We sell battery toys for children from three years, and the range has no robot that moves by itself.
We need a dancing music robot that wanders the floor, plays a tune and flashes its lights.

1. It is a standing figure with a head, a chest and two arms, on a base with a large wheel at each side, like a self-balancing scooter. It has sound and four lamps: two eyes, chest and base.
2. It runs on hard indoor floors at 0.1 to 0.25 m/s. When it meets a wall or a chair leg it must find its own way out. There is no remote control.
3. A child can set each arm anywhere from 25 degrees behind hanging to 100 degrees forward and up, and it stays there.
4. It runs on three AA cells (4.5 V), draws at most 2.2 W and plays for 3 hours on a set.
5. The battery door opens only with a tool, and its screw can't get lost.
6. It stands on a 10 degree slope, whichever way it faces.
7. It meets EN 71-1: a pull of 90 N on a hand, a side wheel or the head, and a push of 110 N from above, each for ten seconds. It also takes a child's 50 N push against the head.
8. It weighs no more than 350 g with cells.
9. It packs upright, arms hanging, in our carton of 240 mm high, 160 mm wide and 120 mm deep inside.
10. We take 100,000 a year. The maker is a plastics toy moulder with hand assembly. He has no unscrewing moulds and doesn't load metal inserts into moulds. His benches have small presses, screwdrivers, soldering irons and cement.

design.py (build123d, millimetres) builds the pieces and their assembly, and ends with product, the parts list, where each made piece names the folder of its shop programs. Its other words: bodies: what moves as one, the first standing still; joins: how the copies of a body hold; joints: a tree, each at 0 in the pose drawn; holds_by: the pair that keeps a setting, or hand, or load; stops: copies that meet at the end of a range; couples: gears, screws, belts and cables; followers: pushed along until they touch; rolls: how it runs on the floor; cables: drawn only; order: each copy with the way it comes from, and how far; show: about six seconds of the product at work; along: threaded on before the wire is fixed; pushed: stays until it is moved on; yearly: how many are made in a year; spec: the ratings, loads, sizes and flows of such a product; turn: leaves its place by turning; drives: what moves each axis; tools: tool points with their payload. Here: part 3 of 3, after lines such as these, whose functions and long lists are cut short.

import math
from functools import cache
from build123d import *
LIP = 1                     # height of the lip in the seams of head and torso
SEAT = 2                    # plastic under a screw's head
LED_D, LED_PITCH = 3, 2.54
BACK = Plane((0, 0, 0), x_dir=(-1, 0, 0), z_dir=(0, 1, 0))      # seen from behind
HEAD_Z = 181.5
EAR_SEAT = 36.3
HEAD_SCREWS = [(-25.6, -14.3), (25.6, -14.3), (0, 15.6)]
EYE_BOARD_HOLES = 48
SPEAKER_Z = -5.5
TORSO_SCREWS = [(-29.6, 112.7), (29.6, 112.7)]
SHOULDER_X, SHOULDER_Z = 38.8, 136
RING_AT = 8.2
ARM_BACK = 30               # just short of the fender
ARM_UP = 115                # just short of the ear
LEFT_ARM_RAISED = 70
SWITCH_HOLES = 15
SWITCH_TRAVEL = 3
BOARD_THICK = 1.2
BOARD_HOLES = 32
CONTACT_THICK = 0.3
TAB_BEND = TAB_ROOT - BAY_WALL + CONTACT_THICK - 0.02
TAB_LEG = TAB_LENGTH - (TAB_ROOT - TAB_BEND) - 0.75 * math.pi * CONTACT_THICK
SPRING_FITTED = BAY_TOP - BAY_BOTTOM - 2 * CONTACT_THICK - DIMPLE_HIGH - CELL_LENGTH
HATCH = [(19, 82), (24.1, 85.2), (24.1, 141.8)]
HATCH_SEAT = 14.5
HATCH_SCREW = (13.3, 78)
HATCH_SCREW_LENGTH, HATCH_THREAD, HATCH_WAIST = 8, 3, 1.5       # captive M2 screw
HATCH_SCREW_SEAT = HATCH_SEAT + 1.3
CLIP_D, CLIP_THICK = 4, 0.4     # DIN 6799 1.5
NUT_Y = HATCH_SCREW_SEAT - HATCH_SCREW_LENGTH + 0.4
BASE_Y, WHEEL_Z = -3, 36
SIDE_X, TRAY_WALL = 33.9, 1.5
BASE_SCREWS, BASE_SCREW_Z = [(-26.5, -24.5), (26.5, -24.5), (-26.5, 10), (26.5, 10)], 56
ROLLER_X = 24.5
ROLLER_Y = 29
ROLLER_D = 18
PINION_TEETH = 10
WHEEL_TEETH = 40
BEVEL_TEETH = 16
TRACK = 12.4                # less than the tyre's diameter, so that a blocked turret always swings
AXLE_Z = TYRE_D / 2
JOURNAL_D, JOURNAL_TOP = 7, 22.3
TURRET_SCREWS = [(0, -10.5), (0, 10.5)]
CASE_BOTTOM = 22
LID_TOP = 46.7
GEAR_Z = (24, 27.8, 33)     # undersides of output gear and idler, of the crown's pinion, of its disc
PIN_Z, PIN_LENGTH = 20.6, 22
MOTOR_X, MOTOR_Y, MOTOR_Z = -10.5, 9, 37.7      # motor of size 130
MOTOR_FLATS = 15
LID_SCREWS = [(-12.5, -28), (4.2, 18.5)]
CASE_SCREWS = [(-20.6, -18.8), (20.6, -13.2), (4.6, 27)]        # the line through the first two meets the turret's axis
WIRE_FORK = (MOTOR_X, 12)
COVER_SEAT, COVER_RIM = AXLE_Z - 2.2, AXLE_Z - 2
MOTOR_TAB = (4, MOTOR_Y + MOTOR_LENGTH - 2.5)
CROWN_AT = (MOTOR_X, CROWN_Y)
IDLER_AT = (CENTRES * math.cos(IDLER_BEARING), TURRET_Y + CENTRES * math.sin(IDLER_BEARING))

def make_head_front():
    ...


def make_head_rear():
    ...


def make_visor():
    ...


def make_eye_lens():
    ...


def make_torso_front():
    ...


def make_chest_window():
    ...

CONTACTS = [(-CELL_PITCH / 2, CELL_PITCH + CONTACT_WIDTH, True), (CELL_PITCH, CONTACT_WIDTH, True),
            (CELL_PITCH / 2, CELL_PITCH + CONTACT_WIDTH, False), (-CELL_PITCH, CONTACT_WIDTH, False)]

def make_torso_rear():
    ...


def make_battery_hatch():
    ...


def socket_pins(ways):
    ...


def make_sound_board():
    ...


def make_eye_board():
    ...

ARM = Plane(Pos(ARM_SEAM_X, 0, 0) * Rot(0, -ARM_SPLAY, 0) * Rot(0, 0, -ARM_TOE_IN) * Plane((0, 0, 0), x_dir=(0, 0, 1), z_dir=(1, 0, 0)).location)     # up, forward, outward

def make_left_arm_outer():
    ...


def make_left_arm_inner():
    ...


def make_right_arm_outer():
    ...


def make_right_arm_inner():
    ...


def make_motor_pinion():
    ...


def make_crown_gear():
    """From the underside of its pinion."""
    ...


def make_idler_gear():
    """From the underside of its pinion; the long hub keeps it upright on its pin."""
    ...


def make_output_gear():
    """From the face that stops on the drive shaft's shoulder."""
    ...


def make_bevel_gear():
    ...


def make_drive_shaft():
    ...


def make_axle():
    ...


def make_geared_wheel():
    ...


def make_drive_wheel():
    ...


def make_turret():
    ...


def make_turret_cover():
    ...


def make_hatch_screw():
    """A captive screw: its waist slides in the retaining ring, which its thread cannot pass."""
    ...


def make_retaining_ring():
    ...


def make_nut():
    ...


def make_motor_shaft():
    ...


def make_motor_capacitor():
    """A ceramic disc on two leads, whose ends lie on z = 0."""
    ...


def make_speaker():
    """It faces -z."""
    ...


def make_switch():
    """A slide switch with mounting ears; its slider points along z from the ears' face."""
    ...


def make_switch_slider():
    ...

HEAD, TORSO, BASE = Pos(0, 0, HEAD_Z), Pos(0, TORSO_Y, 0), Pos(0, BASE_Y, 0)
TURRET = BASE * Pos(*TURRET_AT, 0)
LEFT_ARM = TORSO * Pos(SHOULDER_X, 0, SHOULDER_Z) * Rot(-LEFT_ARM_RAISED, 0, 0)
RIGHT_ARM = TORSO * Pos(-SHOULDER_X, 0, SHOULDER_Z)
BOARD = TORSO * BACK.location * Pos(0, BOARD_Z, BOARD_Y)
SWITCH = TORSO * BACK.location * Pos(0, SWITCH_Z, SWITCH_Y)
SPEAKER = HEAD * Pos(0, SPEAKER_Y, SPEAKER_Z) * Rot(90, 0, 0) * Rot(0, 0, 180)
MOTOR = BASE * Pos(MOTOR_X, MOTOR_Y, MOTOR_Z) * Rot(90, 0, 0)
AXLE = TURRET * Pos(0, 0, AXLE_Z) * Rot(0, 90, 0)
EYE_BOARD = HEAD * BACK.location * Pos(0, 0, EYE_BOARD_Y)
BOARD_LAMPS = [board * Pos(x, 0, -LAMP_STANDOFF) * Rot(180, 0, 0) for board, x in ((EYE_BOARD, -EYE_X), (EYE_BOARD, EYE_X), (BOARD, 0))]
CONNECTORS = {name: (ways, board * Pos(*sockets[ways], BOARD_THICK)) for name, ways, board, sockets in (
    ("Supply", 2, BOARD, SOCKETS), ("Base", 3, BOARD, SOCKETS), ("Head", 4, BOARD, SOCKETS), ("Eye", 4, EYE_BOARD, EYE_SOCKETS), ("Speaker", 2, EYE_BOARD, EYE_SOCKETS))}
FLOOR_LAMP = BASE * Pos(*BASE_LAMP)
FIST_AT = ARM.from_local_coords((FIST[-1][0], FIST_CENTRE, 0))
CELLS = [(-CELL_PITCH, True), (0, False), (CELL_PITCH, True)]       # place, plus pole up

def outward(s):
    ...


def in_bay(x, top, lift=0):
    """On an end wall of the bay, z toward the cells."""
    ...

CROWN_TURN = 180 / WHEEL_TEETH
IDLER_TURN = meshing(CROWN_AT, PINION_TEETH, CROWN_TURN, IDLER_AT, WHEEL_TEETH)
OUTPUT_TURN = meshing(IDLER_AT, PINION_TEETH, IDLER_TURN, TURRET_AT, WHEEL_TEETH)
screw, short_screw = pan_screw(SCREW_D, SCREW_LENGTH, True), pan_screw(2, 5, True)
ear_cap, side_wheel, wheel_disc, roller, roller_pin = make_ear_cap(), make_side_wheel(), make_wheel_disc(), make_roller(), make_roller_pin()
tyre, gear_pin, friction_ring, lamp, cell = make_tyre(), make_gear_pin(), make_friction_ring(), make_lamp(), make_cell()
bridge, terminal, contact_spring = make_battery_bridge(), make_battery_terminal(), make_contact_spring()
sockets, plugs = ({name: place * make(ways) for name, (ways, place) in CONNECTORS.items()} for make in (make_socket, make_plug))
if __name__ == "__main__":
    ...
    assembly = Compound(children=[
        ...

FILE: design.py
        MOTOR * make_motor_shaft(),  # Motor shaft-1
        BASE * Pos(MOTOR_X, MOTOR_TAB[1] + 0.45, MOTOR_Z + MOTOR_FLATS / 2 + 1.6) * make_motor_capacitor(),  # Motor capacitor-1
        MOTOR * Pos(0, 0, 1.9) * Rot(0, 0, -90) * make_motor_pinion(),  # Motor pinion-1
        BASE * Pos(*CROWN_AT, GEAR_Z[1]) * Rot(0, 0, CROWN_TURN) * make_crown_gear(),  # Crown gear-1
        BASE * Pos(*IDLER_AT, GEAR_Z[0]) * Rot(0, 0, IDLER_TURN) * make_idler_gear(),  # Idler gear-1
        TURRET * Pos(0, 0, GEAR_Z[0]) * Rot(0, 0, OUTPUT_TURN) * make_output_gear(),  # Output gear-1
        *[BASE * Pos(*at, PIN_Z) * gear_pin for at in (CROWN_AT, IDLER_AT)],  # Gear pin
        TURRET * make_drive_shaft(),  # Drive shaft-1
        TURRET * Pos(0, 0, AXLE_Z) * make_bevel_gear(),  # Bevel gear-1
        AXLE * make_axle(),  # Axle-1
        AXLE * Rot(0, 0, 180 / BEVEL_TEETH) * make_geared_wheel(),  # Geared wheel-1
        AXLE * Rot(180, 0, 0) * make_drive_wheel(),  # Drive wheel-1
        *[AXLE * Pos(0, 0, s * TRACK / 2) * tyre for s in (1, -1)],  # Tyre
        TURRET * make_turret(),  # Turret-1
        TURRET * make_turret_cover(),  # Turret cover-1
        TORSO * make_torso_front(),  # Torso front-1
        TORSO * make_torso_rear(),  # Torso rear-1
        TORSO * make_chest_window(),  # Chest window-1
        TORSO * make_battery_hatch(),  # Battery hatch-1
        *[in_bay(x, top) * bridge for x, width, top in CONTACTS[::2]],  # Battery bridge
        *[in_bay(x, top) * terminal for x, width, top in CONTACTS[1::2]],  # Battery terminal
        *[in_bay(x, not up, CONTACT_THICK) * contact_spring for x, up in CELLS],  # Contact spring
        *[in_bay(x, not up, CONTACT_THICK + SPRING_FITTED) * cell for x, up in CELLS],  # Cell
        SWITCH * make_switch(),  # Switch-1
        SWITCH * Pos(SWITCH_TRAVEL / 2, 0, 0) * make_switch_slider(),  # Switch slider-1
        BOARD * make_sound_board(),  # Sound board-1
        EYE_BOARD * make_eye_board(),  # Eye board-1
        sockets["Supply"],  # Supply socket-1
        sockets["Base"],  # Base socket-1
        sockets["Head"],  # Head socket-1
        sockets["Eye"],  # Eye socket-1
        sockets["Speaker"],  # Speaker socket-1
        plugs["Supply"],  # Supply plug-1
        plugs["Base"],  # Base plug-1
        plugs["Head"],  # Head plug-1
        plugs["Eye"],  # Eye plug-1
        plugs["Speaker"],  # Speaker plug-1
        *[place * lamp for place in (*BOARD_LAMPS, FLOOR_LAMP)],  # Lamp
        LEFT_ARM * make_left_arm_outer(),  # Left arm outer-1
        LEFT_ARM * make_left_arm_inner(),  # Left arm inner-1
        RIGHT_ARM * make_right_arm_outer(),  # Right arm outer-1
        RIGHT_ARM * make_right_arm_inner(),  # Right arm inner-1
        *[TORSO * Pos(s * (SHOULDER_X - RING_AT), 0, SHOULDER_Z) * outward(s) * friction_ring for s in (1, -1)],  # Friction ring
        HEAD * make_head_front(),  # Head front-1
        HEAD * make_head_rear(),  # Head rear-1
        HEAD * make_visor(),  # Visor-1
        HEAD * make_eye_lens(),  # Eye lens-1
        *[HEAD * Pos(s * EAR_SEAT, 0, 0) * outward(s) * ear_cap for s in (1, -1)],  # Ear cap
        SPEAKER * make_speaker(),  # Speaker-1
        *[HEAD * BACK.location * Pos(*at, SEAT - LIP) * screw for at in HEAD_SCREWS],  # Head screw
        *[TORSO * BACK.location * Pos(*at, SEAT - LIP) * screw for at in TORSO_SCREWS],  # Torso screw
        *[board * Pos(s * holes / 2, 0, BOARD_THICK) * screw for board, holes in ((BOARD, BOARD_HOLES), (EYE_BOARD, EYE_BOARD_HOLES)) for s in (1, -1)],  # Board screw
        *[BASE * Pos(*at, BASE_SCREW_Z - SEAT) * Rot(180, 0, 0) * screw for at in BASE_SCREWS],  # Base screw
        *[BASE * Pos(*at, MOTOR_Z + SEAT) * screw for at in LID_SCREWS],  # Lid screw
        *[BASE * Pos(*at, CASE_BOTTOM + SEAT) * screw for at in CASE_SCREWS],  # Gearbox screw
        *[TURRET * Pos(*at, COVER_SEAT) * Rot(180, 0, 0) * screw for at in TURRET_SCREWS],  # Turret screw
        *[SWITCH * Pos(s * SWITCH_HOLES / 2, 0, -0.5) * Rot(180, 0, 0) * short_screw for s in (1, -1)],  # Switch screw
        TORSO * BACK.location * Pos(*HATCH_SCREW, HATCH_SCREW_SEAT) * make_hatch_screw(),  # Hatch screw-1
        TORSO * BACK.location * Pos(*HATCH_SCREW, HATCH_SEAT - CLIP_THICK) * Rot(0, 0, 90) * make_retaining_ring(),  # Retaining ring-1
        TORSO * BACK.location * Pos(*HATCH_SCREW, NUT_Y) * make_nut(),  # Hatch nut-1
    ])


# ---------------------------------------------------------------- product
X, Y, Z, LESS_X, LESS_Y, LESS_Z = [1, 0, 0], [0, 1, 0], [0, 0, 1], [-1, 0, 0], [0, -1, 0], [0, 0, -1]
WHITE, BLACK, SMOKED, NATURAL, PLATED = "#f4f3f7 plastic", "#141414 plastic", "#1d2628 plastic", "#eeeadc plastic", "nickel steel"
MOTOR_NAME, SWITCH_NAME = "DC motor size 130 with knurled shaft, 4.5 V 0.4 A, 9000 rpm, 0.8 mN m", "slide switch SPDT with ears, 30 V 2 A"
ON_SOUND_BOARD, ON_EYE_BOARD = ["Supply socket-1", "Base socket-1", "Head socket-1"], ["Eye socket-1", "Speaker socket-1"]


def point(place, *at):
    return [round(v, 3) for v in (place * Pos(*at)).position]


def copies(name, count):
    return [f"{name}-{k + 1}" for k in range(count)]


def made(name, material, finish, **more):
    return {name: {"folder": name.lower().replace(" ", "_"), "material": material, "finish": finish, **more}}


def hinge(name, on, at, axis, **more):
    return {"name": name, "type": "hinge", "on": on, "moves": name, "at": at, "axis": axis, **more}


def put(names, way=None, travel=0):
    return {"put": [names] if isinstance(names, str) else names, **({"from": way, "travel": travel} if way else {})}


def group(name, first, *steps):
    return {"group": name, "steps": [put(first), *steps]}


def wire(colour, *way):
    """Stranded wire of 28 AWG."""
    return {"d": 0.8, "finish": f"{colour} plastic", "through": [["frame", at, direction] for at, direction in way]}


def at_plug(name, pin, way=Y):
    ways, place = CONNECTORS[name]
    return point(place, *socket_pins(ways)[pin - 1], 8), way


def to_terminal(index, way):
    x, width, top = CONTACTS[index]
    return point(in_bay(x, top), 0, TAB_BEND - 2 * CONTACT_THICK, TAB_LEG - 0.5), way


def to_lamp(s):
    return point(FLOOR_LAMP, s * LED_PITCH / 2, 0, -3.5), [-s, 0, 0]


def to_motor(s, way):
    return point(BASE, MOTOR_X + s * MOTOR_TAB[0], MOTOR_TAB[1] - 0.2, MOTOR_Z + MOTOR_FLATS / 2 + 2.6), way


def head_lead(pin):
    """From the sound board up the neck, and in a loop to the eye board."""
    start, end, x, r = at_plug("Head", pin), at_plug("Eye", pin, LESS_Y), 5 - 2 * pin, 1.2 * pin
    return (start, ([start[0][0], 2.6, start[0][2] + 3.9], Z), ([x, 0.5, 151], Z), ([x, 0.5, 161], Z), ([-12, 2 + r, 168], [-1, 0, 0.3]), ([-21, 2 + r, 179], Z), ([-14, 2 + r, 190], X),
            ([end[0][0], 4.6, HEAD_Z + 4], LESS_Z), end)


def speaker_lead(pin, s):
    start = at_plug("Speaker", pin)
    return (start, ([start[0][0], 4.6, HEAD_Z - 4], LESS_Z), ([14, 4.6 + s, 171], X), ([22, 4.6 + s, 180], Z), ([13, 7 + s, 194], LESS_X),
            ([-3 * s, 9, HEAD_Z + SPEAKER_Z + 15], [0, 0.3, -1]), (point(SPEAKER, -3 * s, -11.5, 2.8), Y))


def base_lead(pin):
    """From the sound board down the waist, and in a loop to the fork on the gearbox."""
    start, s = at_plug("Base", pin), 2 - pin
    fork = point(BASE, WIRE_FORK[0] + 0.8 * s, WIRE_FORK[1], LID_TOP + 0.6)
    return (start, ([start[0][0], 2.6, start[0][2] - 3.9], LESS_Z), ([1.5 * s, 0.5, 84], LESS_Z), ([1.5 * s, 0.5, 70], LESS_Z), ([s - 5, -8, 61], [-0.4, -1, -0.4]),
            ([fork[0], -15, 54], LESS_Z), ([fork[0], -7, fork[2] + 0.6], Y), ([fork[0], fork[1] - 4, fork[2]], Y), ([fork[0], fork[1] + 3, fork[2]], Y))


product = {
    "name": "Dancing music robot",
    "yearly": 100000,

    "pieces": {
        **{k: v for name in ("Lower base", "Upper base", "Wheel disc", "Torso front", "Torso rear", "Battery hatch", "Head front", "Head rear", "Left arm outer", "Left arm inner",
                             "Right arm outer", "Right arm inner", "Turret cover") for k, v in made(name, "ABS", WHITE).items()},
        **made("Gearbox case", "PA6", NATURAL), **made("Gearbox lid", "PA6", NATURAL), **made("Turret", "acetal (POM)", WHITE),
        **made("Side wheel", "ABS", BLACK), **made("Ear cap", "ABS", BLACK), **made("Visor", "ABS", BLACK),
        # The windows and the lens are tinted, translucent ABS; their finish gives only the colour
        **made("Chest window", "ABS", SMOKED), **made("Base window", "ABS", "#37373a plastic"), **made("Eye lens", "ABS", "#b4d2e0 plastic"),
        **made("Roller", "acetal (POM)", BLACK), **made("Tyre", "TPE", "black rubber"),
        **{k: v for name in ("Motor pinion", "Crown gear", "Idler gear", "Output gear", "Bevel gear", "Geared wheel", "Drive wheel") for k, v in made(name, "acetal (POM)", NATURAL).items()},
        **{k: v for name in ("Roller pin", "Drive shaft", "Axle") for k, v in made(name, "cold-heading steel C10C", PLATED).items()},
        **made("Battery bridge", "steel DC01", PLATED, set=True), **made("Battery terminal", "steel DC01", PLATED, set=True), **made("Contact spring", "spring steel", PLATED),
        **made("Sound board", "FR4", "green plastic"), **made("Eye board", "FR4", "green plastic"),
        "Motor": {"bought": MOTOR_NAME, "finish": "zinc steel", "material": "steel", "grams": 16},
        "Motor shaft": {"bought": MOTOR_NAME, "finish": "steel", "material": "steel", "grams": 0.9},
        "Motor capacitor": {"bought": "ceramic capacitor 100 nF 50 V", "finish": "#c8762e plastic", "material": "ceramic", "grams": 0.2},
        "Speaker": {"bought": "speaker 28 mm 8 ohm 0.5 W", "finish": "#2b2b2b plastic", "material": "steel", "grams": 5},
        "Switch": {"bought": SWITCH_NAME, "finish": "blackened steel", "material": "steel", "grams": 1},
        "Switch slider": {"bought": SWITCH_NAME, "finish": BLACK, "material": "PA6", "grams": 0.15},
        **{f"{name} {part}": {"bought": f"JST PH {ways}-way {part}, keyed, 2 A", "finish": NATURAL, "material": "PA6", "grams": 0.1 * ways}
           for name, (ways, place) in CONNECTORS.items() for part in ("socket", "plug")},
        "Lamp": {"bought": "LED 3"},
        "Cell": {"bought": "CELL AA", "grams": 23},
        "Gear pin": {"bought": "ISO2338 2x22"},
        "Friction ring": {"bought": "ORING 14x1.5"},
        **{f"{name} screw": {"bought": "TAPPING 2.3x8"} for name in ("Head", "Torso", "Board", "Base", "Lid", "Gearbox", "Turret")},
        "Switch screw": {"bought": "TAPPING 2x5"},
        "Hatch screw": {"bought": "captive screw M2x8, pan head, waist 1.5", "finish": "zinc steel", "material": "steel", "grams": 0.25,
                        "threads": [{"male": True, "d": 2, "pitch": 0.4, "from": [0, 0, HATCH_THREAD - HATCH_SCREW_LENGTH], "to": [0, 0, -HATCH_SCREW_LENGTH]}]},
        "Retaining ring": {"bought": "DIN6799 1.5"},
        "Hatch nut": {"bought": "ISO4032 M2"},
    },
    "bodies": {
        "frame": ["Lower base-1"],
        "swivel": ["Turret-1", "Turret cover-1", *copies("Turret screw", 2)],
        "axle": ["Axle-1", "Geared wheel-1", "Drive wheel-1", *copies("Tyre", 2)],
        "drive shaft": ["Drive shaft-1", "Bevel gear-1", "Output gear-1"],
        "idler": ["Idler gear-1"],
        "crown": ["Crown gear-1"],
        "rotor": ["Motor shaft-1", "Motor pinion-1"],
        "left roller": ["Roller-1"], "right roller": ["Roller-2"],
        "left side wheel": ["Side wheel-1", "Wheel disc-1"], "right side wheel": ["Side wheel-2", "Wheel disc-2"],
        "left shoulder": ["Left arm inner-1", "Left arm outer-1", "Friction ring-1"],
        "right shoulder": ["Right arm inner-1", "Right arm outer-1", "Friction ring-2"],
        "switch": ["Switch slider-1"],
    },
    "joins": [
        *([a, b, "press"] for a, b in (
            ("Motor pinion-1", "Motor shaft-1"), ("Output gear-1", "Drive shaft-1"), ("Bevel gear-1", "Drive shaft-1"), ("Geared wheel-1", "Axle-1"), ("Drive wheel-1", "Axle-1"),
            ("Tyre-1", "Geared wheel-1"), ("Tyre-2", "Drive wheel-1"), ("Roller pin-1", "Lower base-1"), ("Roller pin-2", "Lower base-1"),
            ("Gear pin-1", "Gearbox case-1"), ("Gear pin-2", "Gearbox case-1"), ("Hatch nut-1", "Torso rear-1"), *((f"{name} plug-1", f"{name} socket-1") for name in CONNECTORS))),
        *([a, b, "glue"] for a, b in (
            ("Visor-1", "Head front-1"), ("Eye lens-1", "Visor-1"), ("Speaker-1", "Head rear-1"), ("Chest window-1", "Torso front-1"),
            ("Base window-1", "Upper base-1"), ("Lamp-4", "Gearbox lid-1"), ("Wheel disc-1", "Side wheel-1"), ("Wheel disc-2", "Side wheel-2"),
            ("Left arm outer-1", "Left arm inner-1"), ("Right arm outer-1", "Right arm inner-1"))),
        *([a, b, "solder"] for a, b in (
            ("Motor capacitor-1", "Motor-1"), *((name, "Sound board-1") for name in ON_SOUND_BOARD + ["Lamp-3"]), *((name, "Eye board-1") for name in ON_EYE_BOARD + copies("Lamp", 2)),
            ("Contact spring-1", "Battery terminal-2"), ("Contact spring-2", "Battery bridge-1"), ("Contact spring-3", "Battery bridge-2"))),
        *([contact, "Torso rear-1", "stake"] for contact in copies("Battery bridge", 2) + copies("Battery terminal", 2)),
        ["Battery hatch-1", "Torso rear-1", "snap"],
    ],
    "joints": [
        hinge("swivel", "frame", point(TURRET, 0, 0, JOURNAL_TOP - 2), Z),
        hinge("axle", "swivel", point(AXLE, 0, 0, 0), X),
        hinge("drive shaft", "frame", point(TURRET, 0, 0, GEAR_Z[0]), Z),
        hinge("idler", "frame", point(BASE, *IDLER_AT, GEAR_Z[1]), Z),
        hinge("crown", "frame", point(BASE, *CROWN_AT, GEAR_Z[2]), Z),
        hinge("rotor", "frame", point(MOTOR, 0, 0, 0), Y),
        *(hinge(f"{hand} roller", "frame", point(BASE, s * ROLLER_X, ROLLER_Y, ROLLER_D / 2), X) for hand, s in (("left", 1), ("right", -1))),
        *(hinge(f"{hand} side wheel", "frame", point(BASE, s * SIDE_X, 0, WHEEL_Z), X) for hand, s in (("left", 1), ("right", -1))),
        hinge("left shoulder", "frame", point(LEFT_ARM, 0, 0, 0), LESS_X, range=[-ARM_BACK - LEFT_ARM_RAISED, ARM_UP - LEFT_ARM_RAISED], holds_by=["Friction ring-1", "Torso rear-1"]),
        hinge("right shoulder", "frame", point(RIGHT_ARM, 0, 0, 0), LESS_X, range=[-ARM_BACK, ARM_UP], holds_by=["Friction ring-2", "Torso rear-1"]),
        {"name": "switch", "type": "slide", "on": "frame", "moves": "switch", "at": point(SWITCH, 0, 0, 0), "axis": X, "range": [0, SWITCH_TRAVEL], "holds_by": ["Switch slider-1", "Switch-1"]},
    ],
    "stops": [
        *({"joint": "left shoulder", "at": at - LEFT_ARM_RAISED, "between": ["Left arm inner-1", stop]} for at, stop in ((-ARM_BACK, "Torso rear-1"), (ARM_UP, "Torso front-1"))),
        *({"joint": "right shoulder", "at": at, "between": ["Right arm inner-1", stop]} for at, stop in ((-ARM_BACK, "Torso rear-1"), (ARM_UP, "Torso front-1"))),
        *({"joint": "switch", "at": at, "between": ["Switch slider-1", "Switch-1"]} for at in (0, SWITCH_TRAVEL)),
    ],
    "couples": [
        {"follows": "idler", "drive": "drive shaft", "ratio": -WHEEL_TEETH / PINION_TEETH, "between": ["Idler gear-1", "Output gear-1"]},
        {"follows": "crown", "drive": "idler", "ratio": -WHEEL_TEETH / PINION_TEETH, "between": ["Crown gear-1", "Idler gear-1"]},
        {"follows": "rotor", "drive": "crown", "ratio": WHEEL_TEETH / PINION_TEETH, "between": ["Motor pinion-1", "Crown gear-1"]},
    ],
    "followers": [{"joint": "axle", "between": ["Geared wheel-1", "Bevel gear-1"], "pushed": True}],
    # The motor is all but unloaded: 13,200 rpm / 64 = 206 rpm, 0.17 m/s. Its fuse holds 0.5 mN m and it stalls at 1.8; x 64 x 0.7 at the shaft.
    # Both wheels are fast on the axle, so their grip holds the heading against the shaft's torque, and the toy trails straight behind them.
    # With 1.6 N on tyres 6.2 mm off the axis and a friction of 1 they pull 0.8 N, against 0.15 N of drag; blocked, one tyre slips and the turret swings.
    "drives": [{"joint": "drive shaft", "by": ["Motor-1", "Motor shaft-1"], "rated": 0.023, "peak": 0.08, "speed": 1240}],
    # The fists are closed and carry nothing.
    "tools": [{"on": f"{hand} arm outer-1", "at": point(place, s * FIST_AT.X, FIST_AT.Y, FIST_AT.Z), "payload_kg": 0} for hand, place, s in (("Left", LEFT_ARM, 1), ("Right", RIGHT_ARM, -1))],
    "rolls": {"along": LESS_Y, "wheels": [["axle", "Tyre-1"], ["axle", "Tyre-2"], ["left roller", "Roller-1"], ["right roller", "Roller-2"]], "driven_by": "axle"},
    # One rail: 4.5 V from three AA cells; 0.4 A with motor, sound and lamps. The switch cuts it all, ahead of the board's guard against reversed cells and its resettable fuse of 0.75 A.
    # The motor takes 0.15 to 0.2 A, and 0.76 A stalled, with cells and fuses counted; a resettable fuse of its own holds 0.3 A and trips by 0.6 A.
    # Supply plug: switched plus, minus.  Base plug: fused plus, return of the base lamp (12 mA, to the sound chip), return of the motor (through its fuse to Q1, 5 A).
    # Head plug to eye plug: plus and return of the speaker (pulses of 0.35 A, to Q2), plus (from the sound chip) and return of the two eye lamps (10 mA each).
    # The eye board passes the speaker's pair on to the speaker plug. The chest lamp stands on the sound board.
    # Each shell unplugs by itself, and each lead between two shells lies in a loop, so that they can be laid side by side.
    "cables": [
        wire("red", to_terminal(1, [0, -1, 1]), ([12, 2.6, 143], [-1, 0, 1]), ([5.4, 2.4, 147], LESS_X), (point(SWITCH, 0, 0, -7.6), [-1, 1, 0])),
        wire("red", (point(SWITCH, 3, 0, -7.6), [-1, -1, 0]), ([-14, 0, 145], [-1, 0, -0.4]), ([-22, -1, 134], LESS_Z), ([-22.5, -1, 116], LESS_Z), ([-18.5, -1, 112], X), ([-14.5, -1, 116], Z),
             ([-15.6, 2.6, 137.4], Z), ([-11.8, 2.6, 141.2], X), ([-8, 2.6, 137.4], LESS_Z), at_plug("Supply", 1, LESS_Y)),
        wire("black", to_terminal(3, [0, -1, 1]), ([-17, 0, 98], Z), ([-17, -4.5, 103], LESS_Y), ([-17, -9, 97], LESS_Z), ([-13, -9, 93], X), ([-9, -9, 97], Z), ([-10, 2.6, 122], Z),
             ([-10, 2.6, 129.6], Z), at_plug("Supply", 2, LESS_Y)),
        *(wire(colour, *head_lead(pin + 1)) for pin, colour in enumerate(("white", "white", "red", "blue"))),
        *(wire("white", *speaker_lead(pin, s)) for pin, s in ((1, 1), (2, -1))),
        *(wire(colour, *base_lead(pin), to_motor(s, Y)) for colour, pin, s in (("red", 1, 1), ("black", 3, -1))),
        wire("blue", *base_lead(2), ([MOTOR_X - 4, 17, 50], LESS_X), ([MOTOR_X - 8, 11, 50], LESS_Y), ([MOTOR_X - 7, -18, 50], LESS_Y), ([-9, -26.5, 50.5], X), to_lamp(-1)),
        wire("red", to_motor(1, [1, -1, 0.5]), ([3, 20, 50], [1, -1, 0]), ([12, 4, 49], LESS_Y), ([13, -19, 50], LESS_Y), ([7, -26.5, 50.5], LESS_X), to_lamp(1)),
    ],
    # The gears, their pins and the turret's journal and collar are greased; the friction rings stay dry.
    "order": [
        group("geared wheel", "Geared wheel-1", put("Tyre-1", X, 8)),
        group("drive wheel", "Drive wheel-1", put("Tyre-2", LESS_X, 8)),
        group("axle", "Axle-1", put("@geared wheel", X, 12), put("@drive wheel", LESS_X, 12)),
        group("shaft", "Drive shaft-1", put("Bevel gear-1", LESS_Z, 8)),
        group("motor", ["Motor-1", "Motor shaft-1"], put("Motor pinion-1", LESS_Y, 12)),
        # The output gear is pressed down to its shoulder while the turret is still open and the shaft's foot stands on an anvil
        group("drive", "Gearbox case-1", put(copies("Gear pin", 2), Z, 22), put("Turret-1", LESS_Z, 12), put("@shaft", LESS_Z, 32), put("Output gear-1", Z, 22),
              put("@axle", LESS_Z, 20), put("Turret cover-1", LESS_Z, 12), put(copies("Turret screw", 2), LESS_Z, 15), put("Idler gear-1", Z, 22), put("Crown gear-1", Z, 20),
              put("@motor", Z, 22), put("Gearbox lid-1", Z, 20), put(copies("Lid screw", 2), Z, 22), put("Motor capacitor-1", Z, 10), put("Lamp-4", Z, 10)),
        group("left side wheel", "Side wheel-1", put("Wheel disc-1", X, 10)),
        group("right side wheel", "Side wheel-2", put("Wheel disc-2", LESS_X, 10)),
        group("deck", "Upper base-1", put("Base window-1", [0, -1, 1], 15)),
        group("board", "Sound board-1", put(ON_SOUND_BOARD, Y, 10), put("Lamp-3", LESS_Y, 10)),
        group("eyes", "Eye board-1", put(ON_EYE_BOARD, Y, 10), put(copies("Lamp", 2), LESS_Y, 10)),
        group("chest", "Torso front-1", put("Chest window-1", LESS_Y, 12), put("@board", Y, 30), put(copies("Board screw", 2), Y, 25)),
        group("minus terminal", "Battery terminal-2", put("Contact spring-1", Z, 8)),
        group("upper bridge", "Battery bridge-1", put("Contact spring-2", LESS_Z, 8)),
        group("lower bridge", "Battery bridge-2", put("Contact spring-3", Z, 8)),
        group("back", "Torso rear-1", put("Battery terminal-1", Y, 25), *(put(name, Y, 25) for name in ("@minus terminal", "@upper bridge", "@lower bridge")),
              put("Hatch nut-1", LESS_Y, 20), put(["Switch-1", "Switch slider-1"], LESS_Y, 22), put(copies("Switch screw", 2), LESS_Y, 20)),
        group("left arm", "Left arm inner-1", put("Friction ring-1", LESS_X, 8), put("Left arm outer-1", list(Vector(*point(Rot(-LEFT_ARM_RAISED, 0, 0), *ARM.z_dir))), 15)),
        group("right arm", "Right arm inner-1", put("Friction ring-2", X, 8), put("Right arm outer-1", [-ARM.z_dir.X, ARM.z_dir.Y, ARM.z_dir.Z], 15)),
        group("visor", "Visor-1", put("Eye lens-1", Y, 20)),
        group("face", "Head front-1", put("@visor", LESS_Y, 25), put("@eyes", Y, 25), put(["Board screw-3", "Board screw-4"], Y, 20)),
        group("hatch", "Battery hatch-1", put("Hatch screw-1", Y, 15), put("Retaining ring-1", LESS_Z, 8)),
        group("back of head", "Head rear-1", put("Speaker-1", LESS_Y, 25)),
        put("Lower base-1"),
        put(copies("Roller", 2), LESS_Z, 20), put("Roller pin-1", X, 20), put("Roller pin-2", LESS_X, 20),
        put("@drive", Z, 60), put(copies("Gearbox screw", 3), Z, 40),
        put("@left side wheel", Z, 60), put("@right side wheel", Z, 60),
        put("@deck", Z, 50), put(copies("Base screw", 4), LESS_Z, 65),
        put("@chest", LESS_Y, 60), put(["Supply plug-1", "Base plug-1", "Head plug-1"], Y, 20),
        put("@left arm", Y, 80), put("@right arm", Y, 80), put("@back", Y, 50), put(copies("Torso screw", 2), Y, 30),
        put("@face", LESS_Y, 40), put(["Eye plug-1", "Speaker plug-1"], Y, 20), put(copies("Ear cap", 2), Y, 30), put("@back of head", Y, 35), put(copies("Head screw", 3), Y, 40),
        *(put(name, Y, 25) for name in copies("Cell", 3)),
        {"put": ["@hatch"], "turn": {"at": point(TORSO, 0, HATCH_SEAT + 0.2, HATCH[-1][1]), "axis": X, "angle": 12}, "path": [[0, 0, -1.6], [0, 25, 0]]},
    ],
    "show": [
        {"light": True, "seconds": 0.3},
        {"move": {"drive shaft": -720}, "seconds": 1.4, "steady": True},
        {"move": {"drive shaft": -900, "swivel": -180, "right shoulder": 70, "left shoulder": -LEFT_ARM_RAISED}, "seconds": 1.2},
        {"move": {"drive shaft": -1080, "swivel": -360, "right shoulder": 0, "left shoulder": 0, "left side wheel": 360, "right side wheel": 360}, "seconds": 1.2},
        {"move": {"drive shaft": -1800, "right shoulder": 90, "left shoulder": 90 - LEFT_ARM_RAISED}, "seconds": 1.4, "steady": True},
        {"move": {"right shoulder": 0, "left shoulder": 0}, "seconds": 0.7},
    ],
    "spec": {"size": [None, None, 210], "grams": 325, "volts": 4.5, "watts": 2.2, "run_hours": 3,
             "loads": [{"on": "Right arm inner-1", "newtons": 90, "way": LESS_X, "at": point(RIGHT_ARM, -FIST_AT.X, FIST_AT.Y, FIST_AT.Z)},
                       {"on": "Side wheel-1", "newtons": 90, "way": X}, {"on": "Head rear-1", "newtons": 90, "way": Z},
                       {"on": "Turret-1", "newtons": 64, "way": Z}, {"on": "Head rear-1", "newtons": 50, "way": LESS_Y}]},
}
